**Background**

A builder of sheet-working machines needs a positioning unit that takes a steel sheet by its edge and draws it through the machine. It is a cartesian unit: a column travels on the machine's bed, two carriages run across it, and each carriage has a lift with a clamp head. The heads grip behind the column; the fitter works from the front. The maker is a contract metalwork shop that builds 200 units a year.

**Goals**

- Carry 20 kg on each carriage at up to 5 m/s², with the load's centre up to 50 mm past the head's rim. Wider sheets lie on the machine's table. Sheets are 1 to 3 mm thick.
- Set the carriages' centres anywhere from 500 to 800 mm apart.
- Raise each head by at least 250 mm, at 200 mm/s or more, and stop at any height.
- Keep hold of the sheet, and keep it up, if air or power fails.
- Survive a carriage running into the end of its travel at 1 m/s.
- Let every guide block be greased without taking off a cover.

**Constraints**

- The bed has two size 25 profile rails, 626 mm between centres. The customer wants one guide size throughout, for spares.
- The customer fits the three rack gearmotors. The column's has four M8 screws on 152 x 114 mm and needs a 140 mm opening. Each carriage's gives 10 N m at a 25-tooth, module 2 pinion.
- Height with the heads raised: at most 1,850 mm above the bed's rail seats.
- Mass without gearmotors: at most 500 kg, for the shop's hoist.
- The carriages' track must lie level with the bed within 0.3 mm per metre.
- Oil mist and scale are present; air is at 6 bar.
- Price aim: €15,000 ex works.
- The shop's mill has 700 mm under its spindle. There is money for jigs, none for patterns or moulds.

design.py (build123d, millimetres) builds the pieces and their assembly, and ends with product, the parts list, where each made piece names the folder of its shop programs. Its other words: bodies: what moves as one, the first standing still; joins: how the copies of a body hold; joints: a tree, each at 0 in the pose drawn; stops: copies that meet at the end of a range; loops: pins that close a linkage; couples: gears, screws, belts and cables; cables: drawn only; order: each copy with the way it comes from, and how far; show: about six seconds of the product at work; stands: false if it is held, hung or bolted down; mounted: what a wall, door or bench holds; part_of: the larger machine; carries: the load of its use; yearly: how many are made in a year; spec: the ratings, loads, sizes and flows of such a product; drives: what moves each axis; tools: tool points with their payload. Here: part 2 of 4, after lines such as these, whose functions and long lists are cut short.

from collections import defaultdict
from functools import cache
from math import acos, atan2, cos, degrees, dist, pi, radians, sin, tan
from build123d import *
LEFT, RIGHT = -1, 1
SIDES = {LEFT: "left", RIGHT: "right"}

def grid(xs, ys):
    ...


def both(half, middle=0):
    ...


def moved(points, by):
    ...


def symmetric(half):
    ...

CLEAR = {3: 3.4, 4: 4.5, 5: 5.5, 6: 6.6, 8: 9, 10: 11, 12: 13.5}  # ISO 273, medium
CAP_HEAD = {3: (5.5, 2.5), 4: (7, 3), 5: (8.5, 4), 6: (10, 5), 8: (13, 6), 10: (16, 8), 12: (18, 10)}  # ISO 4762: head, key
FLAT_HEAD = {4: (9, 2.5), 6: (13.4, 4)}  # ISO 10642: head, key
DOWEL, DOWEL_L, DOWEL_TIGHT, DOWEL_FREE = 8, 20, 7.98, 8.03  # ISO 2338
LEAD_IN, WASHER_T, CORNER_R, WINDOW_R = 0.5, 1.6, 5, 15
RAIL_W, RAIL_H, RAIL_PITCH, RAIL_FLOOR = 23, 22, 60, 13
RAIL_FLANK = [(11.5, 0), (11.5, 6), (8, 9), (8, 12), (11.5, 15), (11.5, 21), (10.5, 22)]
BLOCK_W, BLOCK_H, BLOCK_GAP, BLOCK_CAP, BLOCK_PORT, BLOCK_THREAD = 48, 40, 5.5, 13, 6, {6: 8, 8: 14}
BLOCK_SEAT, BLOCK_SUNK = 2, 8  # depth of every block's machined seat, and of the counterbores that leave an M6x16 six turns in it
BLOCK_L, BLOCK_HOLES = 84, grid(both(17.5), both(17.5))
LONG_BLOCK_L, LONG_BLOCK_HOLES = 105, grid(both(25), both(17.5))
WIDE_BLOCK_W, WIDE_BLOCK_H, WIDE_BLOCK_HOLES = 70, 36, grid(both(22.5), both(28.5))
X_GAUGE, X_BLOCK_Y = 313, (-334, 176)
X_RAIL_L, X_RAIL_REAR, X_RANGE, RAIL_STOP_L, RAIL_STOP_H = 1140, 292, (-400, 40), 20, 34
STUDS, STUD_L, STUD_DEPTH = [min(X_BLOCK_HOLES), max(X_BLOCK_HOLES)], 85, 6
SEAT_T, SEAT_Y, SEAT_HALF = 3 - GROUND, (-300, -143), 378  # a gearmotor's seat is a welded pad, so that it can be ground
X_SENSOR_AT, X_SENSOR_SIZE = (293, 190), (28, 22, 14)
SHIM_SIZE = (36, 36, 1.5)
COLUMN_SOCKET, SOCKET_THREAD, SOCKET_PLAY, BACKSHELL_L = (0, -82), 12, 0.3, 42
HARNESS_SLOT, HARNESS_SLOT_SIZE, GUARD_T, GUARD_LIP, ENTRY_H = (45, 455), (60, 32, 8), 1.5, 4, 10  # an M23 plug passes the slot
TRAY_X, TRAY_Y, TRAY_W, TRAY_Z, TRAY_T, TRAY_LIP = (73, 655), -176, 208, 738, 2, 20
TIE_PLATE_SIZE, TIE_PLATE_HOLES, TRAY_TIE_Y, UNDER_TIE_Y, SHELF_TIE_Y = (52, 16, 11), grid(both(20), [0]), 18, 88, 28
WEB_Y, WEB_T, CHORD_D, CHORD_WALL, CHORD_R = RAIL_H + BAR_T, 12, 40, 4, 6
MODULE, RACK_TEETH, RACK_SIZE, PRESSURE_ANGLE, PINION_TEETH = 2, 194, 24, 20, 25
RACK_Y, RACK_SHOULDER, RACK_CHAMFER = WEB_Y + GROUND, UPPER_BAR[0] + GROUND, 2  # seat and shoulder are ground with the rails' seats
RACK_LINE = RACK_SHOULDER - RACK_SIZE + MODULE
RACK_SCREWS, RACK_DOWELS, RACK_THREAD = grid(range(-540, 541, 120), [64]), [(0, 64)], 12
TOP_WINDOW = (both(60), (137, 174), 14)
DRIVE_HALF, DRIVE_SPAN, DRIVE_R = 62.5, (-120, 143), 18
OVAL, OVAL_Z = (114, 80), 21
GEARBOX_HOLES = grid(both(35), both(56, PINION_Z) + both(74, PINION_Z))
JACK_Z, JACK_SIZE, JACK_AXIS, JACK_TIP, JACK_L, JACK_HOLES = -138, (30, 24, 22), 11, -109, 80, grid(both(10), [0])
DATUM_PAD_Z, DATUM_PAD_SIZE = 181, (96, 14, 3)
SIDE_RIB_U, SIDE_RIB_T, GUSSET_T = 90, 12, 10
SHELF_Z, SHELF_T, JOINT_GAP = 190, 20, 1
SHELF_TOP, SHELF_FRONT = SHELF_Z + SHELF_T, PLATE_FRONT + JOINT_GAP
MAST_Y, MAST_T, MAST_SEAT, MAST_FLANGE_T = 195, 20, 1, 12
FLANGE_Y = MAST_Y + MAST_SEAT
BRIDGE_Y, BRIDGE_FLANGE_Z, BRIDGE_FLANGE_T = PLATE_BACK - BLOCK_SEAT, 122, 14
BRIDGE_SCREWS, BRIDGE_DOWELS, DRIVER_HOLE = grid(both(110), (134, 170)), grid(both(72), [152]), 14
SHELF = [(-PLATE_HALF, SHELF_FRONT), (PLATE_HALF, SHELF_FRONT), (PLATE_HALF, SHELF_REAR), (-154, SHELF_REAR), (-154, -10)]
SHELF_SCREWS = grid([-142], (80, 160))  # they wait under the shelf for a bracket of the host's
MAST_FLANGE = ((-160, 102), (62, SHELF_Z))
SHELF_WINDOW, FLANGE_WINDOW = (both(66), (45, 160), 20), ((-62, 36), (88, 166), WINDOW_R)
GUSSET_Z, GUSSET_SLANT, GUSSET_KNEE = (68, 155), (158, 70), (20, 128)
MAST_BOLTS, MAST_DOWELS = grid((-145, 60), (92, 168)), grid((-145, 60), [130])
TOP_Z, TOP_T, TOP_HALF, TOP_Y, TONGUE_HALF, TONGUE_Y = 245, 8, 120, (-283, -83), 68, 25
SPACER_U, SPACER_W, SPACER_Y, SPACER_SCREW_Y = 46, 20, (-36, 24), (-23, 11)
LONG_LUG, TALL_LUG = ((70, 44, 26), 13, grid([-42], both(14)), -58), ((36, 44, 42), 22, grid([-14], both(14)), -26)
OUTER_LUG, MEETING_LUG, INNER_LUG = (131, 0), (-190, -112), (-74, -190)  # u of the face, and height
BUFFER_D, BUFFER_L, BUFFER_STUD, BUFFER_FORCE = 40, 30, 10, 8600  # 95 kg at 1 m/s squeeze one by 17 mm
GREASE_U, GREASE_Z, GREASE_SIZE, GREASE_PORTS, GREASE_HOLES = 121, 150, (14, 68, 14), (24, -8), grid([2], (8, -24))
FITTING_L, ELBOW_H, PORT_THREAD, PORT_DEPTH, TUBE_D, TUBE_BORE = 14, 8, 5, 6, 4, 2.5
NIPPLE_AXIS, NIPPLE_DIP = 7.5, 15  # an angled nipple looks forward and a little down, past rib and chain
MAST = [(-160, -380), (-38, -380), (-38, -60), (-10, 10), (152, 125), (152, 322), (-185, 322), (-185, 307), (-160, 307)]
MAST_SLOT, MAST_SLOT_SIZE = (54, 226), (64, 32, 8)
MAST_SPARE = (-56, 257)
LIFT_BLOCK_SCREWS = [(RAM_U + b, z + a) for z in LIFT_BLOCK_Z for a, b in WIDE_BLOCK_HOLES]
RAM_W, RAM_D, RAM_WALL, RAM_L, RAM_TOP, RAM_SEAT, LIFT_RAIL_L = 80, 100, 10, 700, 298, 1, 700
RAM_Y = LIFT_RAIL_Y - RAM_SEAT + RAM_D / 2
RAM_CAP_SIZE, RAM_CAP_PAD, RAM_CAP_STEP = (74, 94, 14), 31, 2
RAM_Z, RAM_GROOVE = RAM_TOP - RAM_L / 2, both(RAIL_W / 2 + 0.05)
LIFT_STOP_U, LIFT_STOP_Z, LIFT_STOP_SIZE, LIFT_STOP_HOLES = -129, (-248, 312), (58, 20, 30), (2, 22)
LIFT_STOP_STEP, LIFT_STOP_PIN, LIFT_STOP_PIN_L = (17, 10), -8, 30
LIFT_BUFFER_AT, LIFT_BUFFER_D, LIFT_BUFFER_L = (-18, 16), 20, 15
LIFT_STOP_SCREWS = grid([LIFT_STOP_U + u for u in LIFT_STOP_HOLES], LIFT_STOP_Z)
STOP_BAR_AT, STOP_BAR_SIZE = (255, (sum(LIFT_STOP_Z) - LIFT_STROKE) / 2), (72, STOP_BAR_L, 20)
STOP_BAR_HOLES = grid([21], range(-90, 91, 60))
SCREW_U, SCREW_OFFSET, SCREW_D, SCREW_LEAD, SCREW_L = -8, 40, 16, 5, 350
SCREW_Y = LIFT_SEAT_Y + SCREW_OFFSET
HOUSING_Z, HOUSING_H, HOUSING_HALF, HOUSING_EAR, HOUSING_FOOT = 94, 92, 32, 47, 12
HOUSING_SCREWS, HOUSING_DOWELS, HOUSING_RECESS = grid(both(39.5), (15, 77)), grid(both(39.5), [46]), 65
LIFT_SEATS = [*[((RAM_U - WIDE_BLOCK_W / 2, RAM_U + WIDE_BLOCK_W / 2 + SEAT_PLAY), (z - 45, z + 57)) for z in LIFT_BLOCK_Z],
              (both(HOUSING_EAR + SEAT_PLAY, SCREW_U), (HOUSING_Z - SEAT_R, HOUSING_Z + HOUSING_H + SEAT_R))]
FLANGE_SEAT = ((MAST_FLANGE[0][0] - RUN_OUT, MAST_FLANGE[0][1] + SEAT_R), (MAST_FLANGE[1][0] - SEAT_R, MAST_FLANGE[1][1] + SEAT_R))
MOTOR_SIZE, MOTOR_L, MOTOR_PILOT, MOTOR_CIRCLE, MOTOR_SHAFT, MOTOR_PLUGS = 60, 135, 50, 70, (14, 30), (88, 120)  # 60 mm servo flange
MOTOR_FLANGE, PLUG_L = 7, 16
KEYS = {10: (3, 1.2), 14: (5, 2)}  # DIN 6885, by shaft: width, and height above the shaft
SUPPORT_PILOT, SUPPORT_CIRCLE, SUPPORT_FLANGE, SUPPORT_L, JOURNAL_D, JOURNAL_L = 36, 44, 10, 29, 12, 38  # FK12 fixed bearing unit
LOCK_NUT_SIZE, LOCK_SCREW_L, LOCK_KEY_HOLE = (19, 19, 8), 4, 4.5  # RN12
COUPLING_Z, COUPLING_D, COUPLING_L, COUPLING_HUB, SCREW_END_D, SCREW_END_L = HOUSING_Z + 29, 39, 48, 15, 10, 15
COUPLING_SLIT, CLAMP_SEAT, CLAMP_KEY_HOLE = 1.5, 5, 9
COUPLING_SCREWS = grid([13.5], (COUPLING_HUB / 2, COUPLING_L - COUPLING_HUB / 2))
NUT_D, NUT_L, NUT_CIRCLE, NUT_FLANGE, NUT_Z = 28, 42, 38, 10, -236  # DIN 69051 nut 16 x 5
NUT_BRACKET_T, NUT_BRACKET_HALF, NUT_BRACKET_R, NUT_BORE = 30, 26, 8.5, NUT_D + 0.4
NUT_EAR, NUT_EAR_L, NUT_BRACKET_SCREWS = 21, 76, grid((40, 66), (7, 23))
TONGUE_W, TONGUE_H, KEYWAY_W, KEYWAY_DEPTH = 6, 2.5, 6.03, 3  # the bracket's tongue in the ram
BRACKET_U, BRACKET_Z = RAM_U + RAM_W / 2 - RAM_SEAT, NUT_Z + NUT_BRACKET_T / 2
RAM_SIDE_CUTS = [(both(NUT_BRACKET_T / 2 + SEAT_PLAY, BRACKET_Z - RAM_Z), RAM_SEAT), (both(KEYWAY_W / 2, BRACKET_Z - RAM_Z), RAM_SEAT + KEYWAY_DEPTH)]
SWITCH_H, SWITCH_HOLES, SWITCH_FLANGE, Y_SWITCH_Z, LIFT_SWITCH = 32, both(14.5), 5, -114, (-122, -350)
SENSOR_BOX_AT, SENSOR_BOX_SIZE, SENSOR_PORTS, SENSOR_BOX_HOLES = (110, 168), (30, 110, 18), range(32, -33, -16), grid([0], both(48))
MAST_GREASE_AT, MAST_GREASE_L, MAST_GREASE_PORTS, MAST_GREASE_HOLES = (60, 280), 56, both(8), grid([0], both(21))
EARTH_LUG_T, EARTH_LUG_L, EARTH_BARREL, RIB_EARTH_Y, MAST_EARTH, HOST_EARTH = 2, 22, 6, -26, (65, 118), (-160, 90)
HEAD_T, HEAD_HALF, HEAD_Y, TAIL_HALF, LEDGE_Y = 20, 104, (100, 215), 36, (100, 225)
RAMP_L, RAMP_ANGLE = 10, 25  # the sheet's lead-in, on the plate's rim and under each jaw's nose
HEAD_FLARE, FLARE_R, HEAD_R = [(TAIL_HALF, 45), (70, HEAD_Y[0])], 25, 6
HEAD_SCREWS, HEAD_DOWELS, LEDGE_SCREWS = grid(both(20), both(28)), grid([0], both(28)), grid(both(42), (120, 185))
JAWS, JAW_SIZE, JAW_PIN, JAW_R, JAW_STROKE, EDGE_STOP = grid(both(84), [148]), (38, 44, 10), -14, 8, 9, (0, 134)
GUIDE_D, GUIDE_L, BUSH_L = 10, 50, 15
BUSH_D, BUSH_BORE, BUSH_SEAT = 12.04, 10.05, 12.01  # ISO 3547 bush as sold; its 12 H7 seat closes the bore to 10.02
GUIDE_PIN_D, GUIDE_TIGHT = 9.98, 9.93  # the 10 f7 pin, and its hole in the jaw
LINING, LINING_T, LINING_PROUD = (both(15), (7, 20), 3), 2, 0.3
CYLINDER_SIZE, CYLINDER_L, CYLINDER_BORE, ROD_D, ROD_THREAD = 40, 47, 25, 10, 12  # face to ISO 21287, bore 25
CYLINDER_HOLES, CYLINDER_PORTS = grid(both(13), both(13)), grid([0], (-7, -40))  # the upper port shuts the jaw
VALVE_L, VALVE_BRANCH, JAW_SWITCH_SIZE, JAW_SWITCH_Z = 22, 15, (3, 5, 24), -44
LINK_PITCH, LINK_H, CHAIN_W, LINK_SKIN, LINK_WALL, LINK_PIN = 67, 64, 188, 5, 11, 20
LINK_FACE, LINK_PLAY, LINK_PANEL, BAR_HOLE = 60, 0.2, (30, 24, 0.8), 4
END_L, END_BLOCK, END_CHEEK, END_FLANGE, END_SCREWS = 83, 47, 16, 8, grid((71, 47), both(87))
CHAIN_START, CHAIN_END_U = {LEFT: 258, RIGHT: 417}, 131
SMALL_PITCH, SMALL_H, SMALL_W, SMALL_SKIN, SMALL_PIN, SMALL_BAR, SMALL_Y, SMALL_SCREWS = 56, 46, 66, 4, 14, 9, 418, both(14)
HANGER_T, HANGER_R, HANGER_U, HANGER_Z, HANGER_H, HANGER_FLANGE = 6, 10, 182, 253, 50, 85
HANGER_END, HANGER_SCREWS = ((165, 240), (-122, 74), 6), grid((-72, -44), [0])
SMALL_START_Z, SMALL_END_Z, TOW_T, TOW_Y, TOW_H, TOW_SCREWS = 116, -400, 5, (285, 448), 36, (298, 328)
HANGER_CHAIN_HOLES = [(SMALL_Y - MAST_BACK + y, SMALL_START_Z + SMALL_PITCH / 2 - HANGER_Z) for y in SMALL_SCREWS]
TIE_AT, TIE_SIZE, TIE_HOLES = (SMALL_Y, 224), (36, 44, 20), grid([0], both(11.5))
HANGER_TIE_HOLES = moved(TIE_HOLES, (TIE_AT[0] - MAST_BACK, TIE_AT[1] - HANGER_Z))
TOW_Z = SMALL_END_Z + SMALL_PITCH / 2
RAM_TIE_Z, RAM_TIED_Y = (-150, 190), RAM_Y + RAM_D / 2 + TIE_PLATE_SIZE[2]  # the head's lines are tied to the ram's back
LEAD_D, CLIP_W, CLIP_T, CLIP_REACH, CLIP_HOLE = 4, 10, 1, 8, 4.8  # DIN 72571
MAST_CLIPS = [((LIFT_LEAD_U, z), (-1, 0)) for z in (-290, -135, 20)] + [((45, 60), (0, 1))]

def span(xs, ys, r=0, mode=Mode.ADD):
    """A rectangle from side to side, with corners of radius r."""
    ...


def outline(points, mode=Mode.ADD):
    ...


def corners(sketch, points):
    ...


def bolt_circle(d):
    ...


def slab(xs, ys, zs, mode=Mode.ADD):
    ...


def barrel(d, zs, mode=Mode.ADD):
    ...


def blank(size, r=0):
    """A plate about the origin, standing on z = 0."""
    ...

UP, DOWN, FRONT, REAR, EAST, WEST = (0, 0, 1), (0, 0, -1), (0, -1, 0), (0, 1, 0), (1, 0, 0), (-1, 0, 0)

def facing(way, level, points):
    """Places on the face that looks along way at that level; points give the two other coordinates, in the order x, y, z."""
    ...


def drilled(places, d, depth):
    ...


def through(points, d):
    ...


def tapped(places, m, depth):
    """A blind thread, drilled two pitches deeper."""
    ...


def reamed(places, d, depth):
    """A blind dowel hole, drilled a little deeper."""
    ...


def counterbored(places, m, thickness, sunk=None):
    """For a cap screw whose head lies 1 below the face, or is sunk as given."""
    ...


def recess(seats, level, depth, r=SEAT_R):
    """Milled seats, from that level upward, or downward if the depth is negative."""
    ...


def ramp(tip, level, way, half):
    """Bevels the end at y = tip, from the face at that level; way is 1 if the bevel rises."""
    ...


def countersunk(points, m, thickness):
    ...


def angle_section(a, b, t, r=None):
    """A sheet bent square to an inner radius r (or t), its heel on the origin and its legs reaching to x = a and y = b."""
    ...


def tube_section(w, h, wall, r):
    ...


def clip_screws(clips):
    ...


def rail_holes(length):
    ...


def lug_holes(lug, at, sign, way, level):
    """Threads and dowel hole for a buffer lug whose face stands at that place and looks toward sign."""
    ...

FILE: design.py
@cache
def make_shelf():
    """Bridges the beam, from the carriage plate to the mast."""
    with BuildPart() as part:
        with BuildSketch():
            outline(SHELF)
            span(*SHELF_WINDOW, Mode.SUBTRACT)
        extrude(amount=SHELF_T)
        through(grid(both(SPACER_U), SPACER_SCREW_Y) + SHELF_SCREWS, 8)
        through(moved(TIE_PLATE_HOLES, (0, SHELF_TIE_Y)), 4)
    return part.part


@cache
def make_gusset():
    front, rear = BRIDGE_Y + BRIDGE_FLANGE_T, FLANGE_Y - MAST_FLANGE_T
    with BuildPart() as part:
        with BuildSketch():
            outline([(front, SHELF_Z), (rear, SHELF_Z), (rear, GUSSET_Z[0]), *zip(GUSSET_SLANT, GUSSET_Z), (GUSSET_KNEE[0], GUSSET_Z[1]),
                     (front, GUSSET_KNEE[1])])
        extrude(amount=GUSSET_T)
    return part.part


@cache
def make_mast_flange():
    with BuildPart() as part:
        with BuildSketch():
            span(*MAST_FLANGE)
            span(*FLANGE_WINDOW, Mode.SUBTRACT)
        extrude(amount=MAST_FLANGE_T)
        through(MAST_BOLTS, 10)
        through(BRIDGE_SCREWS[:2], DRIVER_HOLE)
        through(MAST_DOWELS, DOWEL_TIGHT)
    return part.part


@cache
def make_drive_plate():
    """The seat of the Y gearmotor, whose flange has slots: the jack screw lifts it until the pinion meshes, and eight M8 clamp it."""
    with BuildPart() as part:
        with BuildSketch() as face:
            span(both(DRIVE_HALF), DRIVE_SPAN)
            fillet(face.vertices().group_by(Axis.Y)[0], DRIVE_R)
            span(*TOP_WINDOW, Mode.SUBTRACT)
            with Locations((0, OVAL_Z)):
                SlotOverall(*OVAL, rotation=90, mode=Mode.SUBTRACT)
        extrude(amount=SEAT_T)
        through(GEARBOX_HOLES, CLEAR[8])
    return part.part


@cache
def make_jack_block():
    with BuildPart() as part:
        blank(JACK_SIZE)
        drilled(facing(REAR, JACK_SIZE[1] / 2, [(0, JACK_AXIS)]), 8, JACK_SIZE[1])
        tapped(facing(DOWN, 0, JACK_HOLES), 5, 12)
    return part.part


@cache
def make_datum_pad():
    with BuildPart() as part:
        blank(DATUM_PAD_SIZE, 1)
    return part.part


@cache
def make_top_plate():
    with BuildPart() as part:
        with BuildSketch() as face:
            outline(symmetric([(TOP_HALF, TOP_Y[0]), (TOP_HALF, TOP_Y[1]), (TONGUE_HALF, TOP_Y[1]), (TONGUE_HALF, TONGUE_Y)]))
            fillet(face.vertices(), 3)
        extrude(amount=TOP_T)
        through(grid(both(SPACER_U), SPACER_SCREW_Y), CLEAR[8])
        through([(CHAIN_END_U - u, TRAY_Y + y) for u, y in END_SCREWS], 6)
    return part.part


@cache
def make_spacer():
    with BuildPart() as part:
        slab(both(SPACER_W / 2), SPACER_Y, (0, TOP_Z - SHELF_TOP))
        through(grid([0], SPACER_SCREW_Y), CLEAR[8])
    return part.part


def lug(size, axis, screws, pin):
    """Its dowel takes the buffer's blow."""
    length, width, height = size
    with BuildPart() as part:
        slab((-length, 0), both(width / 2), (0, height))
        counterbored(facing(UP, height, screws), 6, height)
        through([(pin, 0)], DOWEL_TIGHT)
        tapped(facing(EAST, 0, [(0, axis)]), 8, 13)
    return part.part


@cache
def make_buffer_lug():
    return lug(*LONG_LUG)


@cache
def make_inner_buffer_lug():
    return lug(*TALL_LUG)


@cache
def make_grease_block():
    """Two cross passages, each with a nipple at one end and a line to one guide block at the other."""
    width, _, height = GREASE_SIZE
    with BuildPart() as part:
        blank(GREASE_SIZE)
        through(GREASE_HOLES, CLEAR[4])
        drilled(facing(EAST, width / 2, grid(GREASE_PORTS, [height / 2])), 6, width)
    return part.part


# The lifts


@cache
def make_right_mast():
    with BuildPart() as part:
        with BuildSketch() as face:
            outline(MAST)
            fillet(corners(face, [max(MAST)]), 10)
            with Locations(MAST_SLOT):
                RectangleRounded(*MAST_SLOT_SIZE, mode=Mode.SUBTRACT)
        extrude(amount=MAST_T)
        recess(LIFT_SEATS, 0, BLOCK_SEAT)
        recess([FLANGE_SEAT], MAST_T, -MAST_SEAT)
        counterbored(facing(UP, MAST_T, LIFT_BLOCK_SCREWS), 8, MAST_T)
        counterbored(facing(DOWN, 0, MAST_BOLTS), 10, MAST_T)
        through(MAST_DOWELS + grid([LIFT_STOP_U + LIFT_STOP_PIN], LIFT_STOP_Z), DOWEL_FREE)
        through(LIFT_STOP_SCREWS, CLEAR[6])
        tapped(facing(UP, MAST_T, [MAST_SPARE]), 6, 10)
        lug_holes(LONG_LUG, MEETING_LUG, -1, UP, MAST_T)
        lug_holes(TALL_LUG, INNER_LUG, -1, UP, MAST_T)
        tapped(facing(DOWN, BLOCK_SEAT, moved(HOUSING_SCREWS, (SCREW_U, HOUSING_Z))), 6, 10)
        reamed(facing(DOWN, BLOCK_SEAT, moved(HOUSING_DOWELS, (SCREW_U, HOUSING_Z))), DOWEL_FREE, DOWEL_L / 2 + 1)
        tapped(facing(DOWN, 0, moved(HANGER_SCREWS, (HANGER_U, HANGER_Z)) + [MAST_EARTH]), 6, 10)
        tapped(facing(DOWN, 0, moved(SENSOR_BOX_HOLES, SENSOR_BOX_AT) + moved(MAST_GREASE_HOLES, MAST_GREASE_AT)), 4, 9)
        tapped(facing(DOWN, 0, moved(grid([0], SWITCH_HOLES), LIFT_SWITCH)), 3, 7)
        tapped(facing(DOWN, 0, clip_screws(MAST_CLIPS)), 4, 9)
    return part.part


@cache
def make_left_mast():
    return mirror(make_right_mast(), about=Plane.YZ)


@cache
def make_mast_grease_block():
    width, _, height = GREASE_SIZE
    with BuildPart() as part:
        blank((width, MAST_GREASE_L, height))
        through(MAST_GREASE_HOLES, CLEAR[4])
        drilled(facing(EAST, width / 2, grid(MAST_GREASE_PORTS, [height / 2])), 6, width)
    return part.part


@cache
def make_lift_stop():
    """Carries a buffer. Its dowel takes the drive's peak thrust, and its step passes under the rail"""
    (length, width, height), (step_x, step_z), screws = LIFT_STOP_SIZE, LIFT_STOP_STEP, grid(LIFT_STOP_HOLES, [0])
    with BuildPart() as part:
        blank(LIFT_STOP_SIZE)
        slab((step_x, length / 2), both(width / 2), (step_z, height), Mode.SUBTRACT)
        tapped(facing(DOWN, 0, screws), 6, 12)
        through([(LIFT_STOP_PIN, 0)], DOWEL_TIGHT)
        drilled(facing(REAR, width / 2, [LIFT_BUFFER_AT]), 6, width)
    return part.part


@cache
def make_right_ram():
    with BuildPart() as part:
        extrude(tube_section(RAM_W, RAM_D, RAM_WALL, 0), RAM_L / 2, both=True)
        slab(RAM_GROOVE, (-RAM_D / 2, RAM_SEAT - RAM_D / 2), both(RAM_L / 2), Mode.SUBTRACT)
        for heights, depth in RAM_SIDE_CUTS:
            slab((RAM_W / 2 - depth, RAM_W / 2), both(RAM_D / 2), heights, Mode.SUBTRACT)
        drilled(facing(FRONT, -RAM_D / 2, grid([0], rail_holes(LIFT_RAIL_L))), 6, RAM_WALL)
        inner, outer = moved(STOP_BAR_HOLES, STOP_BAR_AT) + grid(TOW_SCREWS, [TOW_Z]), moved(NUT_BRACKET_SCREWS, (SCREW_Y, NUT_Z))
        drilled(facing(WEST, -RAM_W / 2, moved(inner, (-RAM_Y, -RAM_Z))), 6, RAM_WALL)
        drilled(facing(EAST, RAM_W / 2, moved(outer, (-RAM_Y, -RAM_Z))), 6, RAM_WALL)
        drilled(facing(REAR, RAM_D / 2, [p for z in RAM_TIE_Z for p in moved(TIE_PLATE_HOLES, (0, z - RAM_Z))]), 4, RAM_WALL)
    return part.part


@cache
def make_left_ram():
    return mirror(make_right_ram(), about=Plane.YZ)


@cache
def make_ram_cap():
    """The tool flange: its raised face is milled square to the rail's seat, and two dowels locate the head."""
    width, depth, height = RAM_CAP_SIZE
    with BuildPart() as part:
        blank((width, depth, height - RAM_CAP_STEP))
        blank((2 * RAM_CAP_PAD, depth, height))
        through(HEAD_SCREWS, 8)
        through(HEAD_DOWELS, DOWEL_TIGHT)
    return part.part


@cache
def make_stop_bar():
    """Runs with the ram between the two buffers"""
    with BuildPart() as part:
        blank(STOP_BAR_SIZE, 2)
        counterbored(facing(UP, STOP_BAR_SIZE[2], STOP_BAR_HOLES), 6, STOP_BAR_SIZE[2])
    return part.part


@cache
def make_drive_housing():
    """Holds the motor in line with the ball screw's bearing unit; keys reach the coupling and the lock nut from behind"""
    with BuildPart() as part:
        with BuildSketch():
            span(both(HOUSING_HALF), (-SCREW_OFFSET, HOUSING_HALF))
            span(both(HOUSING_EAR), (-SCREW_OFFSET, HOUSING_FOOT - SCREW_OFFSET))
        extrude(amount=HOUSING_H)
        through([(0, 0)], SUPPORT_PILOT)
        drilled(facing(UP, HOUSING_H, [(0, 0)]), MOTOR_PILOT, HOUSING_RECESS)
        rims = part.edges().filter_by(GeomType.CIRCLE).group_by(Axis.Z)
        chamfer(rims[0] + rims[-1], LEAD_IN)
        tapped(facing(UP, HOUSING_H, bolt_circle(MOTOR_CIRCLE)), 5, 12)
        tapped(facing(DOWN, 0, bolt_circle(SUPPORT_CIRCLE)), 4, 10)
        drilled(facing(REAR, HOUSING_FOOT - SCREW_OFFSET, HOUSING_SCREWS), CLEAR[6], HOUSING_FOOT)
        drilled(facing(REAR, HOUSING_FOOT - SCREW_OFFSET, HOUSING_DOWELS), DOWEL_TIGHT, HOUSING_FOOT)
        drilled(facing(REAR, HOUSING_HALF, moved(COUPLING_SCREWS, (0, COUPLING_Z - HOUSING_Z))), CLAMP_KEY_HOLE, HOUSING_HALF)
        drilled(facing(REAR, HOUSING_HALF, [(0, SUPPORT_L - SUPPORT_FLANGE + LOCK_NUT_SIZE[2] / 2)]), LOCK_KEY_HOLE, HOUSING_HALF)
    return part.part


@cache
def make_nut_bracket():
    """Its tongue passes the thrust to the ram. The nut finds the screw's line along the tongue, and across it by its play in the bore."""
    ram, half = BRACKET_U - SCREW_U, NUT_BRACKET_HALF
    boss = [(half, -half), (half, half), (ram + NUT_EAR, half)]
    with BuildPart() as part:
        with BuildSketch() as face:
            outline([(ram, -half), *boss, (ram + NUT_EAR, NUT_EAR_L), (ram, NUT_EAR_L)])
            fillet(corners(face, boss), NUT_BRACKET_R)
        extrude(amount=NUT_BRACKET_T)
        slab((ram - TONGUE_H, ram), (-half, NUT_EAR_L), both(TONGUE_W / 2, NUT_BRACKET_T / 2))
        through([(0, 0)], NUT_BORE)
        chamfer([e for e in part.edges().filter_by(GeomType.CIRCLE) if e.is_closed], LEAD_IN)
        through(bolt_circle(NUT_CIRCLE), 5)
        drilled(facing(WEST, ram, NUT_BRACKET_SCREWS), CLEAR[6], NUT_EAR)
    return part.part


@cache
def make_right_hanger():
    """Holds the fixed end of the lift's chain."""
    with BuildPart() as part:
        extrude(angle_section(-HANGER_FLANGE, HANGER_END[0][1], HANGER_T, HANGER_R), HANGER_H / 2, both=True)
        with BuildSketch(Plane.YZ):
            span(*HANGER_END)
        extrude(amount=-HANGER_T)
        drilled(facing(FRONT, 0, HANGER_SCREWS), CLEAR[6], HANGER_T)
        drilled(facing(EAST, 0, HANGER_CHAIN_HOLES + HANGER_TIE_HOLES), CLEAR[5], HANGER_T)
    return part.part


@cache
def make_left_hanger():
    return mirror(make_right_hanger(), about=Plane.YZ)


@cache
def make_tow_plate():
    """Joins the moving end of the lift's chain to the ram"""
    with BuildPart() as part:
        with BuildSketch():
            span(moved([TOW_Y], (-SMALL_Y, -SMALL_Y))[0], both(TOW_H / 2), 4)
        extrude(amount=TOW_T)
        through([(y - SMALL_Y, 0) for y in TOW_SCREWS], CLEAR[6])
        through(grid(SMALL_SCREWS, [0]), CLEAR[5])
    return part.part


@cache
def make_head_plate():
    with BuildPart() as part:
        with BuildSketch() as face:
            ends = [(TAIL_HALF, -RAM_D / 2), (HEAD_HALF, HEAD_Y[0]), (HEAD_HALF, HEAD_Y[1])]
            outline(symmetric(ends[:1] + HEAD_FLARE + ends[1:]))
            fillet(corners(face, symmetric(HEAD_FLARE)), FLARE_R)
            fillet(corners(face, symmetric(ends)), HEAD_R)
        extrude(amount=HEAD_T)
        ramp(HEAD_Y[1], HEAD_T, -1, HEAD_HALF)
        through(HEAD_SCREWS, CLEAR[8])
        through(HEAD_DOWELS + moved([EDGE_STOP], (0, JAW_PIN)), DOWEL_FREE)
        through(JAWS, ROD_D + 1)
        through([EDGE_STOP], 6)
        through(moved(JAWS, (0, JAW_PIN)), BUSH_SEAT)
        tapped(facing(DOWN, 0, LEDGE_SCREWS), 6, 14)
    return part.part


@cache
def make_head_ledge():
    """Stands out below the head plate as a step, and carries the two cylinders."""
    with BuildPart() as part:
        with BuildSketch():
            span(both(HEAD_HALF), LEDGE_Y, HEAD_R)
        extrude(amount=HEAD_T)
        through(JAWS, ROD_D + 1)
        through(moved(JAWS, (0, JAW_PIN)), BUSH_SEAT)
        counterbored(facing(DOWN, 0, LEDGE_SCREWS), 6, HEAD_T)
        tapped(facing(DOWN, 0, [p for jaw in JAWS for p in moved(CYLINDER_HOLES, jaw)]), 4, 10)
    return part.part


@cache
def make_jaw():
    """Pulls the sheet down on the head plate. Its pin runs in two bushes, which take the bite's moment off the cylinder's rod."""
    width, length, height = JAW_SIZE
    with BuildPart() as part:
        with BuildSketch():
            span(both(width / 2), (-length / 2, length / 2 + RAMP_L), JAW_R)
        extrude(amount=height)
        ramp(length / 2 + RAMP_L, 0, 1, width)
        recess([LINING[:2]], 0, LINING_T - LINING_PROUD, LINING[2])
        countersunk([(0, 0)], 6, height)
        through([(0, JAW_PIN)], GUIDE_TIGHT)
    return part.part


@cache
def make_edge_stop():
    """Stands between the jaws; the sheet's edge is laid against it."""
    with BuildPart() as part:
        blank(JAW_SIZE, JAW_R)
        countersunk([(0, 0)], 6, JAW_SIZE[2])
        through([(0, JAW_PIN)], DOWEL_TIGHT)
    return part.part


@cache
def make_jaw_lining():
    """Gives the jaw its friction on the sheet; the jaw's pocket shields its edges"""
    with BuildPart() as part:
        with BuildSketch():
            span(*LINING)
        extrude(amount=LINING_T)
    return part.part


# Bought guides, drives and fittings


@cache
def make_rail(length):
    with BuildPart() as part:
        with BuildSketch(Plane.YZ):
            outline(symmetric(RAIL_FLANK))
        extrude(amount=length / 2, both=True)
        with Locations(*facing(UP, RAIL_H, grid(rail_holes(length), [0]))):
            CounterBoreHole(3.5, 5.5, RAIL_H - RAIL_FLOOR)
    return part.part


def guide_block(length, width, height, holes, m):
    """A steel body between two end caps with seals and grease ports. The origin lies on the rail's seat."""
    steel = both(length / 2 - BLOCK_CAP)
    with BuildPart() as part:
        slab(both(length / 2), both(BLOCK_W / 2 - 0.5), (BLOCK_GAP, height - 1))
        chamfer(part.edges().filter_by(Axis.X).group_by(Axis.Z)[-1], 3)
        slab(steel, both(BLOCK_W / 2), (BLOCK_GAP, height))
        slab(steel, both(width / 2), (height - 14, height))
        with BuildSketch(Plane.YZ):
            outline(symmetric([(y + 0.04, z + 0.04 * (z == RAIL_H)) for y, z in RAIL_FLANK]))
        extrude(amount=length, both=True, mode=Mode.SUBTRACT)
        drilled(facing(UP, height, holes), m, BLOCK_THREAD[m])
        drilled(block_ports(length, height), 6, PORT_DEPTH)
    return part.part


def block_ports(length, height):
    return [facing((s, 0, 0), s * length / 2, [(0, height - BLOCK_PORT)])[0] for s in SIDES]


@cache
def make_y_block():
    return guide_block(BLOCK_L, BLOCK_W, BLOCK_H, BLOCK_HOLES, 6)


@cache
def make_x_block():
    return guide_block(LONG_BLOCK_L, BLOCK_W, BLOCK_H, LONG_BLOCK_HOLES, 6)


@cache
def make_lift_block():
    return guide_block(BLOCK_L, WIDE_BLOCK_W, WIDE_BLOCK_H, WIDE_BLOCK_HOLES, 8)


@cache
def make_rail_stop():
    with BuildPart() as part:
        slab(both(RAIL_STOP_L / 2), both(BLOCK_W / 2), (BLOCK_GAP, RAIL_STOP_H))
        with BuildSketch(Plane.YZ):
            outline(symmetric(RAIL_FLANK))
        extrude(amount=RAIL_STOP_L, both=True, mode=Mode.SUBTRACT)
        through([(0, 0)], 8)
    return part.part

@cache
def make_rack():
    """The origin lies on the pitch line; the teeth point to -y."""
    pitch, flank = pi * MODULE, tan(radians(PRESSURE_ANGLE))
    half = RACK_TEETH * pitch / 2
    tooth = symmetric([(-pitch / 4 - y * flank, y) for y in (1.25 * MODULE, -MODULE)])
    teeth = [((k + 0.5) * pitch - half + x, y) for k in range(RACK_TEETH) for x, y in tooth]
    with BuildPart() as part:
        with BuildSketch():
            outline(teeth + symmetric([(half, 1.25 * MODULE), (half, RACK_SIZE - MODULE)]))
        extrude(amount=RACK_SIZE)
        chamfer(part.edges().filter_by(Axis.X).group_by(Axis.Y)[-1].sort_by(Axis.Z)[0], RACK_CHAMFER)
        drilled(facing(DOWN, 0, moved(RACK_SCREWS, (0, -RACK_LINE))), 6, RACK_THREAD)
        drilled(facing(DOWN, 0, moved(RACK_DOWELS, (0, -RACK_LINE))), DOWEL_FREE, RACK_THREAD)
    return part.part


@cache
def make_servo_stator():
    """Flange, winding, brake and encoder cap, with its two sockets."""
    half = MOTOR_SIZE / 2
    with BuildPart() as part:
        blank((MOTOR_SIZE, MOTOR_SIZE, MOTOR_FLANGE), 2)
        for low, high, inset in ((MOTOR_FLANGE, 72, 0), (72, 74, 1), (74, 106, 0), (106, MOTOR_L, 1)):
            with BuildSketch(Plane.XY.offset(low)) as case:
                span(both(half - inset), both(half - inset))
                chamfer(case.vertices(), 18)
            extrude(amount=high - low)
        barrel(MOTOR_PILOT - 0.02, (-3, 0))
        with Locations(*facing(REAR, half, grid([0], MOTOR_PLUGS))):
            barrel(18, (-2, PLUG_L))
        drilled(facing(UP, MOTOR_FLANGE, bolt_circle(MOTOR_CIRCLE)), CLEAR[5], MOTOR_FLANGE)
        barrel(MOTOR_SHAFT[0] + 0.1, (-3, 120), Mode.SUBTRACT)
        barrel(31, (14.9, 65.1), Mode.SUBTRACT)
    return part.part


def parallel_key(d, zs, mode=Mode.ADD):
    """A key on the -x side of a shaft, drawn as one with it, or its keyway in a hub"""
    (width, height), play = KEYS[d], 0.02 * (mode == Mode.SUBTRACT)
    slab((-d / 2 - height - 10 * play, 0), both(width / 2 + play), zs, mode)


@cache
def make_servo_rotor():
    d, length = MOTOR_SHAFT
    with BuildPart() as part:
        barrel(d, (-length, 119))
        barrel(30, (15, 65))
        parallel_key(d, (2 - length, -8))
    return part.part


@cache
def make_coupling():
    """Two slit and keyed hubs, each drawn shut by a cross screw, with the disc packs between them."""
    hubs = (0, COUPLING_HUB), (COUPLING_L - COUPLING_HUB, COUPLING_L)
    with BuildPart() as part:
        barrel(COUPLING_D - 3, (hubs[0][1], hubs[1][0]))
        through([(0, 0)], MOTOR_SHAFT[0] + 5)
        for d, zs in zip((SCREW_END_D, MOTOR_SHAFT[0]), hubs):
            barrel(COUPLING_D, zs)
            barrel(d, zs, Mode.SUBTRACT)
            parallel_key(d, zs, Mode.SUBTRACT)
            slab((0, COUPLING_D), both(COUPLING_SLIT / 2), zs, Mode.SUBTRACT)
        drilled(facing(REAR, COUPLING_D / 2, COUPLING_SCREWS), 7.5, COUPLING_D / 2 - CLAMP_SEAT)
        drilled(facing(REAR, CLAMP_SEAT, COUPLING_SCREWS), CLEAR[4], CLAMP_SEAT)
        drilled(facing(REAR, 0, COUPLING_SCREWS), 4, COUPLING_D / 2)
    return part.part


@cache
def make_ball_screw():
    """The origin lies on the shoulder under its bearings."""
    with BuildPart() as part:
        barrel(SCREW_D, (-SCREW_L, 0))
        barrel(JOURNAL_D, (0, JOURNAL_L))
        barrel(SCREW_END_D, (JOURNAL_L, JOURNAL_L + SCREW_END_L))
        parallel_key(SCREW_END_D, (JOURNAL_L + 2, JOURNAL_L + SCREW_END_L - 1))
    return part.part


@cache
def make_ball_nut():
    with BuildPart() as part:
        with BuildSketch():
            Circle(24)
            Rectangle(48, 40, mode=Mode.INTERSECT)
        extrude(amount=-NUT_FLANGE)
        barrel(NUT_D - 0.03, (0, NUT_L - NUT_FLANGE))
        through([(0, 0)], SCREW_D + 0.1)
        through(bolt_circle(NUT_CIRCLE), CLEAR[5])
    return part.part


@cache
def make_bearing_housing():
    with BuildPart() as part:
        blank((SUPPORT_CIRCLE, SUPPORT_CIRCLE, SUPPORT_FLANGE), 5)
        barrel(SUPPORT_PILOT - 0.02, (0, SUPPORT_L - 2))
        through([(0, 0)], 19.1)
        barrel(23.1, (5.95, 22.05), Mode.SUBTRACT)
        counterbored(facing(DOWN, 0, bolt_circle(SUPPORT_CIRCLE)), 4, SUPPORT_FLANGE)
    return part.part


@cache
def make_bearing_inner_rings():
    with BuildPart() as part:
        barrel(19, (0, SUPPORT_L))
        barrel(23, (6, 22))
        through([(0, 0)], JOURNAL_D)
    return part.part


@cache
def make_cylinder_body():
    with BuildPart() as part:
        with BuildSketch():
            RectangleRounded(CYLINDER_SIZE, CYLINDER_SIZE, 5)
            with Locations(*grid(both(CYLINDER_SIZE / 2), [0])):
                Rectangle(6, 5, mode=Mode.SUBTRACT)
        extrude(amount=-CYLINDER_L)
        barrel(CYLINDER_BORE, (-37, -17), Mode.SUBTRACT)
        barrel(ROD_D + 0.1, (-17, 0), Mode.SUBTRACT)
        counterbored(facing(DOWN, -CYLINDER_L, CYLINDER_HOLES), 4, CYLINDER_L)
        drilled(facing(FRONT, -CYLINDER_SIZE / 2, CYLINDER_PORTS), 5, PORT_DEPTH)
    return part.part


@cache
def make_cylinder_rod():
    with BuildPart() as part:
        barrel(CYLINDER_BORE - 0.1, (-36, -26))
        barrel(ROD_D, (-26, 2 * HEAD_T + LINING_PROUD))
        drilled(facing(UP, 2 * HEAD_T + LINING_PROUD, [(0, 0)]), 6, ROD_THREAD)
    return part.part


@cache
def make_guide_bush():
    with BuildPart() as part:
        barrel(BUSH_D, (0, BUSH_L))
        chamfer(part.edges().filter_by(GeomType.CIRCLE), 0.4)
        through([(0, 0)], BUSH_BORE)
    return part.part


@cache
def make_branched_fitting(d):
    """Screws into a cylinder's port. The line comes in at its end, and the pilot line leaves along x."""
    with BuildPart() as part:
        barrel(5, (-PORT_THREAD, 0))
        hexagon(8, (0, 5))
        barrel(d, (5, VALVE_L))
        with Locations(*facing(EAST, 0, [(0, VALVE_BRANCH)])):
            barrel(7.8, (0, FITTING_L))
            barrel(TUBE_BORE, (0, FITTING_L), Mode.SUBTRACT)
        through([(0, 0)], TUBE_BORE + 0.5)
    return part.part


@cache
def make_jaw_switch():
    with BuildPart() as part:
        blank(JAW_SWITCH_SIZE)
    return part.part


@cache
def make_buffer(d, length, m):
    with BuildPart() as part:
        barrel(d, (0, length))
        fillet(part.edges().sort_by(Axis.Z)[-1], d / 10)
        barrel(m, (-BUFFER_STUD, 0))
    return part.part


@cache
def make_bearing_lock_nut():
    with BuildPart() as part:
        blank(LOCK_NUT_SIZE, 3)
        through([(0, 0)], JOURNAL_D)
        drilled(facing(REAR, LOCK_NUT_SIZE[1] / 2, [(0, LOCK_NUT_SIZE[2] / 2)]), 4, LOCK_NUT_SIZE[1] / 2)
    return part.part


@cache
def make_foot_shim():
    """Peeled at assembly, until the beam's rails stand square to the X blocks"""
    with BuildPart() as part:
        blank(SHIM_SIZE, 3)
        through([(0, 0)], CLEAR[12])
    return part.part


@cache
def make_earth_lug():
    """Its barrel looks along y."""
    with BuildPart() as part:
        with BuildSketch():
            Circle(6)
            span(both(2), (0, EARTH_LUG_L / 2))
        extrude(amount=EARTH_LUG_T)
        slab(both(EARTH_BARREL / 2), (9, EARTH_LUG_L), (0, EARTH_BARREL))
        through([(0, 0)], CLEAR[6])
    return part.part


@cache
def make_tie_plate():
    """The harness is tied down on it, at each end of a large chain, under its tray and on the ram"""
    width, depth, height = TIE_PLATE_SIZE
    with BuildPart() as part:
        blank(TIE_PLATE_SIZE, 2)
        slab(both(width / 2), both(2.5), (height - 4, height - 2), Mode.SUBTRACT)
        slab(both(15), both(depth / 2), (0, 2), Mode.SUBTRACT)
        counterbored(facing(UP, height, TIE_PLATE_HOLES), 4, height)
    return part.part


@cache
def make_lead_clip():
    """The lead runs along y over the origin, and the foot points along x"""
    r = LEAD_D / 2
    with BuildPart() as part:
        with BuildSketch(Plane.XZ):
            span((0, CLIP_REACH + CLIP_W / 2), (0, CLIP_T))
            for half, mode in ((r + CLIP_T, Mode.ADD), (r, Mode.SUBTRACT)):
                SlotCenterToCenter(LEAD_D, 2 * half, rotation=90, mode=mode)
            span(both(CLIP_W), (-CLIP_W, 0), mode=Mode.SUBTRACT)
        extrude(amount=CLIP_W / 2, both=True)
        through([(CLIP_REACH, 0)], CLIP_HOLE)
    return part.part


@cache
def make_grommet(slot, plate, opening=None):
    """Lines a slot. It is slit, and goes round the harness once the plugs have passed; a low opening grips the cables"""
    grown = lambda by: (slot[0] + 2 * by, slot[1] + 2 * by, slot[2] + by)
    with BuildPart() as part:
        with BuildSketch():
            RectangleRounded(*slot)
        extrude(amount=plate)
        with BuildSketch(Plane.XY.offset(-GUARD_T), Plane.XY.offset(plate)):
            RectangleRounded(*grown(GUARD_LIP))
        extrude(amount=GUARD_T)
        with BuildSketch():
            RectangleRounded(slot[0] - 2 * GUARD_T, opening or slot[1] - 2 * GUARD_T, 3)
            span((0, slot[0]), both(0.25))
        extrude(amount=plate + GUARD_T, both=True, mode=Mode.SUBTRACT)
    return part.part


@cache
def make_tube_plug(heights):
    height = heights[1] - heights[0]
    with BuildPart() as part:
        blank((CHORD_D, height, 3), CHORD_R)
        extrude(tube_section(CHORD_D - 2 * CHORD_WALL, height - 2 * CHORD_WALL, 2, CHORD_R - CHORD_WALL), -14)
    return part.part


@cache
def make_tie_block():
    """Cable ties through its slots take the weight of the lift's air lines."""
    with BuildPart() as part:
        blank(TIE_SIZE, 3)
        for y in (-17, 0, 17):
            slab(both(TIE_SIZE[0] / 2), both(2.5, y), (TIE_SIZE[2] - 6, TIE_SIZE[2] - 3), Mode.SUBTRACT)
        drilled(facing(DOWN, 0, TIE_HOLES), 5, 10)
    return part.part


@cache
def make_home_switch():
    """A shielded M8 barrel in its clamp foot. It looks across 1 mm; other metal stays 6 in front of it and 12 beside its axis."""
    with BuildPart() as part:
        blank((38, 17, SWITCH_FLANGE), 2)
        blank((17, 17, 14), 1)
        barrel(8, (0, SWITCH_H))
        through(grid(SWITCH_HOLES, [0]), CLEAR[3])
    return part.part


@cache
def make_sensor_box():
    with BuildPart() as part:
        blank(SENSOR_BOX_SIZE, 6)
        with Locations(*grid([0], SENSOR_PORTS)):
            barrel(10, (0, SENSOR_BOX_SIZE[2] + PLUG_L))
        through(SENSOR_BOX_HOLES, CLEAR[4])
    return part.part


@cache
def make_column_sensor():
    """Looks rearward for the bed's home mark."""
    with BuildPart() as part:
        blank(X_SENSOR_SIZE, 2)
        counterbored(facing(UP, X_SENSOR_SIZE[2], [(0, 0)]), 4, X_SENSOR_SIZE[2])
    return part.part


def hexagon(across, zs, mode=Mode.ADD):
    with BuildSketch(Plane.XY.offset(zs[0]), mode=Mode.PRIVATE) as flats:
        RegularPolygon(across / 2, 6, major_radius=False)
    extrude(flats.sketch, zs[1] - zs[0], mode=mode)


@cache
def make_grease_nipple():
    with BuildPart() as part:
        barrel(6, (-PORT_THREAD, 0))
        hexagon(8, (0, 4))
        barrel(4.5, (4, 7))
        barrel(6.5, (7, 11))
        fillet(part.edges().sort_by(Axis.Z)[-1], 2)
        through([(0, 0)], 2)
    return part.part


@cache
def make_angled_nipple():
    """Its head looks along x."""
    with BuildPart() as part:
        barrel(6, (-PORT_THREAD, 0))
        hexagon(9, (0, NIPPLE_AXIS + 4))
        with Locations(*facing(EAST, 0, [(0, NIPPLE_AXIS)])):
            barrel(4.5, (0, 10))
            barrel(6.5, (10, 14))
            barrel(2, (0, 14), Mode.SUBTRACT)
        fillet(part.edges().filter_by(GeomType.CIRCLE).group_by(Axis.X)[-1].sort_by(SortBy.RADIUS)[-1], 2)
        barrel(2.4, (-PORT_THREAD, NIPPLE_AXIS + 2), Mode.SUBTRACT)
    return part.part


@cache
def make_straight_fitting():
    with BuildPart() as part:
        barrel(6, (-PORT_THREAD, 0))
        hexagon(8, (0, 6))
        barrel(7.8, (6, FITTING_L))
        through([(0, 0)], TUBE_BORE)
    return part.part


@cache
def make_elbow_fitting():
    """Its mouth looks along x."""
    with BuildPart() as part:
        barrel(6, (-PORT_THREAD, 0))
        hexagon(10, (0, 3))
        barrel(9.5, (3, ELBOW_H + 5))
        with Locations(*facing(EAST, 0, [(0, ELBOW_H)])):
            barrel(7.8, (0, FITTING_L))
            barrel(TUBE_BORE, (0, FITTING_L), Mode.SUBTRACT)
        barrel(3, (-PORT_THREAD, ELBOW_H + 2), Mode.SUBTRACT)
    return part.part


@cache
def make_bulkhead_fitting():
    with BuildPart() as part:
        barrel(12, (-FITTING_L, 0))
        hexagon(15, (0, 4))
        barrel(13, (4, 10))
        barrel(8, (10, 12))
        barrel(12, (12, FITTING_L))
        through([(0, 0)], TUBE_D)
    return part.part


@cache
def make_socket(d):
    """The end of a ready-made cable: it goes through the hood from inside, and its shell shuts in the contacts and clamps the sheath."""
    with BuildPart() as part:
        barrel(d - 6, (-BACKSHELL_L, 0))
        barrel(d + 2, (10 - BACKSHELL_L, 0))
        hexagon(d + 4, (-4, 0))
        barrel(d, (0, 24))
        barrel(d - 3, (12, 24), Mode.SUBTRACT)
        slab(both(1), (d / 2 - 3, d / 2 - 1), (12, 22))
    return part.part


# Bought energy chains. A link's origin is its first pivot, and it runs along x.


def side_layer(inner, width=CHAIN_W):
    """The plane that lies so far inside a chain's front face."""
    return Plane.XZ.offset(width / 2 - inner)


def crossbars(x, length, reach=None):
    inside = CHAIN_W / 2 - LINK_SKIN
    for zs in ((LINK_H / 2 - 7, LINK_H / 2), (-LINK_H / 2, 7 - LINK_H / 2)):
        slab(both(length / 2, x), (-inside, reach - inside if reach else 0), zs)
    through(grid(both(length / 4, x), [LINK_WALL + BAR_HOLE - CHAIN_W / 2]), BAR_HOLE)


def pins(xs):
    with BuildSketch(side_layer(LINK_WALL), mode=Mode.PRIVATE) as ends:
        with Locations(*grid(xs, [0])):
            Circle(LINK_PIN / 2)
    extrude(ends.sketch, LINK_WALL)


@cache
def make_outer_link():
    with BuildPart() as part:
        with BuildSketch(side_layer(LINK_SKIN)):
            with Locations((LINK_PITCH / 2, 0)):
                SlotCenterToCenter(LINK_PITCH, LINK_FACE)
        extrude(amount=LINK_SKIN)
        length, height, depth = LINK_PANEL
        slab(both(length / 2, LINK_PITCH / 2), (-CHAIN_W / 2, depth - CHAIN_W / 2), both(height / 2), Mode.SUBTRACT)
        pins((0, LINK_PITCH))
        crossbars(LINK_PITCH / 2, 22)
        mirror(about=Plane.XZ)
    return part.part


@cache
def make_inner_link(barred=False):
    """Every second link has clips in place of crossbars."""
    pivots = grid((0, LINK_PITCH), [0])
    with BuildPart() as part:
        with BuildSketch(side_layer(LINK_WALL)):
            with Locations((LINK_PITCH / 2, 0)):
                SlotCenterToCenter(LINK_PITCH, LINK_H)
            with Locations(*pivots):
                Circle(LINK_PIN / 2 + 0.1, mode=Mode.SUBTRACT)
        extrude(amount=LINK_WALL - LINK_SKIN - LINK_PLAY)
        with BuildSketch(side_layer(LINK_WALL)):
            span((13, LINK_PITCH - 13), both(LINK_H / 2))
            with Locations(*pivots):
                Circle(LINK_FACE / 2 + 1.5, mode=Mode.SUBTRACT)
        extrude(amount=LINK_WALL)
        crossbars(LINK_PITCH / 2, 22, None if barred else 18)
        mirror(about=Plane.XZ)
    return part.part


@cache
def make_chain_end(fixed):
    """An end bracket with two screw pockets in each cheek: the fixed one has pins, the moving one has eyes."""
    block = (END_L - END_BLOCK, END_L)
    with BuildPart() as part:
        height = LINK_FACE if fixed else LINK_H
        with BuildSketch(side_layer(LINK_SKIN if fixed else LINK_WALL)):
            Circle(height / 2)
            span((0, block[0]), both(height / 2))
            if not fixed:
                Circle(LINK_PIN / 2 + 0.1, mode=Mode.SUBTRACT)
        extrude(amount=LINK_SKIN if fixed else LINK_WALL - LINK_SKIN - LINK_PLAY)
        if fixed:
            pins([0])
            slab((21, block[0]), (LINK_SKIN - CHAIN_W / 2, 0), (LINK_H / 2 - 7, LINK_H / 2))
        slab(block, (-CHAIN_W / 2, END_CHEEK - CHAIN_W / 2), both(LINK_H / 2))
        for x, _ in END_SCREWS[::2]:
            slab(both(8, x), (-CHAIN_W / 2, END_CHEEK - 3 - CHAIN_W / 2), both(LINK_H / 2 - END_FLANGE), Mode.SUBTRACT)
        mirror(about=Plane.XZ)
        through(END_SCREWS, CLEAR[6])
    return part.part


@cache
def make_strain_relief_rail():
    with BuildPart() as part:
        with BuildSketch(Plane.XZ):
            span(both(9), (0, 9))
            span(both(7.5), (1.5, 7.5), mode=Mode.SUBTRACT)
            span(both(4), (7, 9), mode=Mode.SUBTRACT)
        extrude(amount=CHAIN_W / 2 - END_CHEEK, both=True)
    return part.part


def small_cheek(inner, eyes):
    """One side plate, with a waist that fills the other layer between the neighbours' round ends."""
    wall, pivots = 2 * SMALL_SKIN + LINK_PLAY, grid((0, SMALL_PITCH), [0])
    with BuildSketch(side_layer(inner, SMALL_W), mode=Mode.PRIVATE) as plate:
        with Locations((SMALL_PITCH / 2, 0)):
            SlotCenterToCenter(SMALL_PITCH, SMALL_H)
        with Locations(*pivots):
            Circle(SMALL_PIN / 2 + 0.1, mode=Mode.SUBTRACT if eyes else Mode.ADD)
    extrude(plate.sketch, SMALL_SKIN)
    with BuildSketch(side_layer(wall, SMALL_W), mode=Mode.PRIVATE) as waist:
        span(both(10, SMALL_PITCH / 2), both(SMALL_H / 2))
        with Locations(*pivots):
            Circle(SMALL_H / 2 + 1, mode=Mode.SUBTRACT)
            if not eyes:
                Circle(SMALL_PIN / 2)
    extrude(waist.sketch, wall)


def small_bars(thickness):
    for s in SIDES:
        slab(both(7, SMALL_PITCH / 2), (SMALL_SKIN - SMALL_W / 2, 0), (s * SMALL_H / 2, s * (SMALL_H / 2 - thickness)))


@cache
def make_small_inner_link():
    with BuildPart() as part:
        small_cheek(2 * SMALL_SKIN + LINK_PLAY, eyes=True)
        small_bars(SMALL_SKIN)
        mirror(about=Plane.XZ)
    return part.part


@cache
def make_small_outer_link(end=False):
    """An end link has threaded inserts in thicker bars."""
    with BuildPart() as part:
        small_cheek(SMALL_SKIN, eyes=False)
        small_bars(SMALL_BAR if end else SMALL_SKIN)
        mirror(about=Plane.XZ)
        if end:
            through(grid([SMALL_PITCH / 2], SMALL_SCREWS), 5)
    return part.part


# Standard parts


@cache
def make_cap_screw(m, length):
    head, key = CAP_HEAD[m]
    with BuildPart() as part:
        barrel(head, (0, m))
        chamfer(part.edges().sort_by(Axis.Z)[-1], head / 20)
        barrel(m, (-length, 0))
        hexagon(key, (0.45 * m, m), Mode.SUBTRACT)
    return part.part


@cache
def make_flat_screw(m, length):
    head, key = FLAT_HEAD[m]
    with BuildPart() as part:
        Cone(m / 2, head / 2, (head - m) / 2, align=(Align.CENTER, Align.CENTER, Align.MAX))
        barrel(m, (-length, 0))
        hexagon(key, (-0.44 * m, 0), Mode.SUBTRACT)
    return part.part


@cache
def make_button_screw():
    with BuildPart() as part:
        barrel(10.5, (0, 3.3))
        fillet(part.edges().sort_by(Axis.Z)[-1], 2.7)
        barrel(6, (-8, 0))
        hexagon(4, (1.3, 3.3), Mode.SUBTRACT)
    return part.part


@cache
def make_hex_bolt(length):
    with BuildPart() as part:
        hexagon(13, (0, 5.3))
        barrel(8, (-length, 0))
    return part.part


@cache
def make_set_screw(m, length):
    with BuildPart() as part:
        barrel(m, (-length, 0))
        hexagon(m / 2, (-m / 2, 0), Mode.SUBTRACT)
    return part.part


@cache
def make_stud():
    with BuildPart() as part:
        barrel(6, (-STUD_L, 0))
    return part.part


@cache
def make_nut(m, across, height):
    with BuildPart() as part:
        hexagon(across, (0, height))
        through([(0, 0)], m)
    return part.part


@cache
def make_washer(m):
    with BuildPart() as part:
        barrel(2 * m, (0, WASHER_T))
        through([(0, 0)], m + 0.4)
    return part.part


@cache
def make_dowel(d, length):
    with BuildPart() as part:
        barrel(d, (0, length))
        chamfer(part.edges().filter_by(GeomType.CIRCLE), d / 10)
    return part.part


# Putting it together. Each copy is named, given its body and joined at the step where it goes in.
# Black socket screws are class 12.9, the others 8.8.
# All screws but the two jack screws and the X adjuster go in with medium thread locker.

PLACES, BODIES, JOINS = defaultdict(list), defaultdict(list), []
JOINTS, STOPS, LOOPS, COUPLES, DRIVES, TOOLS, CABLES, FLOWS = ([] for _ in range(8))


class Bench:
    """The steps that build the product, or one group of it."""

    def __init__(self, name, body):
        self.name, self.body, self.steps = name, body, []

    def copy(self, piece, place, body=None):
        PLACES[piece].append(place)
        name = f"{piece}-{len(PLACES[piece])}"
        BODIES[body or self.body].append(name)
        return name

    def step(self, names, way, travel=60):
        self.steps.append({"put": names, **({"path": way} if isinstance(way, list) else {"from": way, "travel": travel})})
        return names

    def put(self, piece, place, way, travel=60, body=None, **joins):
        name = self.step([self.copy(piece, place, body)], way, travel)[0]
        JOINS.extend([name, other, kind] for kind, others in joins.items() for other in others)
        return name

    def drive(self, piece, places, travel=40, body=None):
        """Screws, pins and fittings, which come in along their own axis."""
        way = tuple(round(w, 4) for w in places[0].z_axis.direction)
        return self.step([self.copy(piece, place, body) for place in places], way, travel)

    def drive_on_washers(self, m, length, places, travel=40):
        self.drive(f"Washer M{m}", places, travel)
        self.drive(f"Cap screw M{m}x{length}", [place * Pos(0, 0, WASHER_T) for place in places], travel)

    def take(self, group, way, travel=150):
        self.steps.append({"group": group.name, "steps": group.steps})
        self.step(["@" + group.name], way, travel)


def upright(x, back, z):
    """A plate that faces the front, with its back at that y."""
    return Location((x, back, z), (90, 0, 0))


def edgewise(x, thickness, y, z):
    """A plate whose outline is drawn in y and z, with its middle at that x."""
    return facing(EAST, x - thickness / 2, [(y, z)])[0]


def handed(side, thickness):
    """On the left, a flat plate is turned over."""
    return Location() if side == RIGHT else Location((0, 0, thickness), (0, 180, 0))


def joint(name, kind, on, moves, at, axis, **more):
    JOINTS.append({"name": name, "type": kind, "on": on, "moves": moves, "at": at, "axis": axis, **more})


def build_bed(line):
    along = Rot(0, 0, 90)
    ends = (X_BLOCK_Y[0] + X_RANGE[0] - (LONG_BLOCK_L + RAIL_STOP_L) / 2, X_BLOCK_Y[1] + X_RANGE[1] + (LONG_BLOCK_L + RAIL_STOP_L) / 2)
    for x in both(X_GAUGE):
        line.put("X rail", Pos(x, X_RAIL_REAR - X_RAIL_L / 2) * along, UP, body="bed")
        for y, way, end, limit, port in zip(X_BLOCK_Y, (FRONT, REAR), ends, X_RANGE, block_ports(LONG_BLOCK_L, BLOCK_H)[::-1]):
            block = line.put("X block", Pos(x, y) * along, way, 600)
            line.drive("Grease fitting", [Pos(x, y) * along * port])
            stop = line.put("Rail stop", Pos(x, end) * along, way, 80, "bed")
            line.drive("Set screw M8x12", [Pos(x, end, RAIL_STOP_H)], body="bed")
            STOPS.append({"joint": "X", "at": limit, "between": [block, stop]})
    joint("X", "slide", "bed", "column", (X_GAUGE, 0, RAIL_H / 2), REAR, range=X_RANGE)
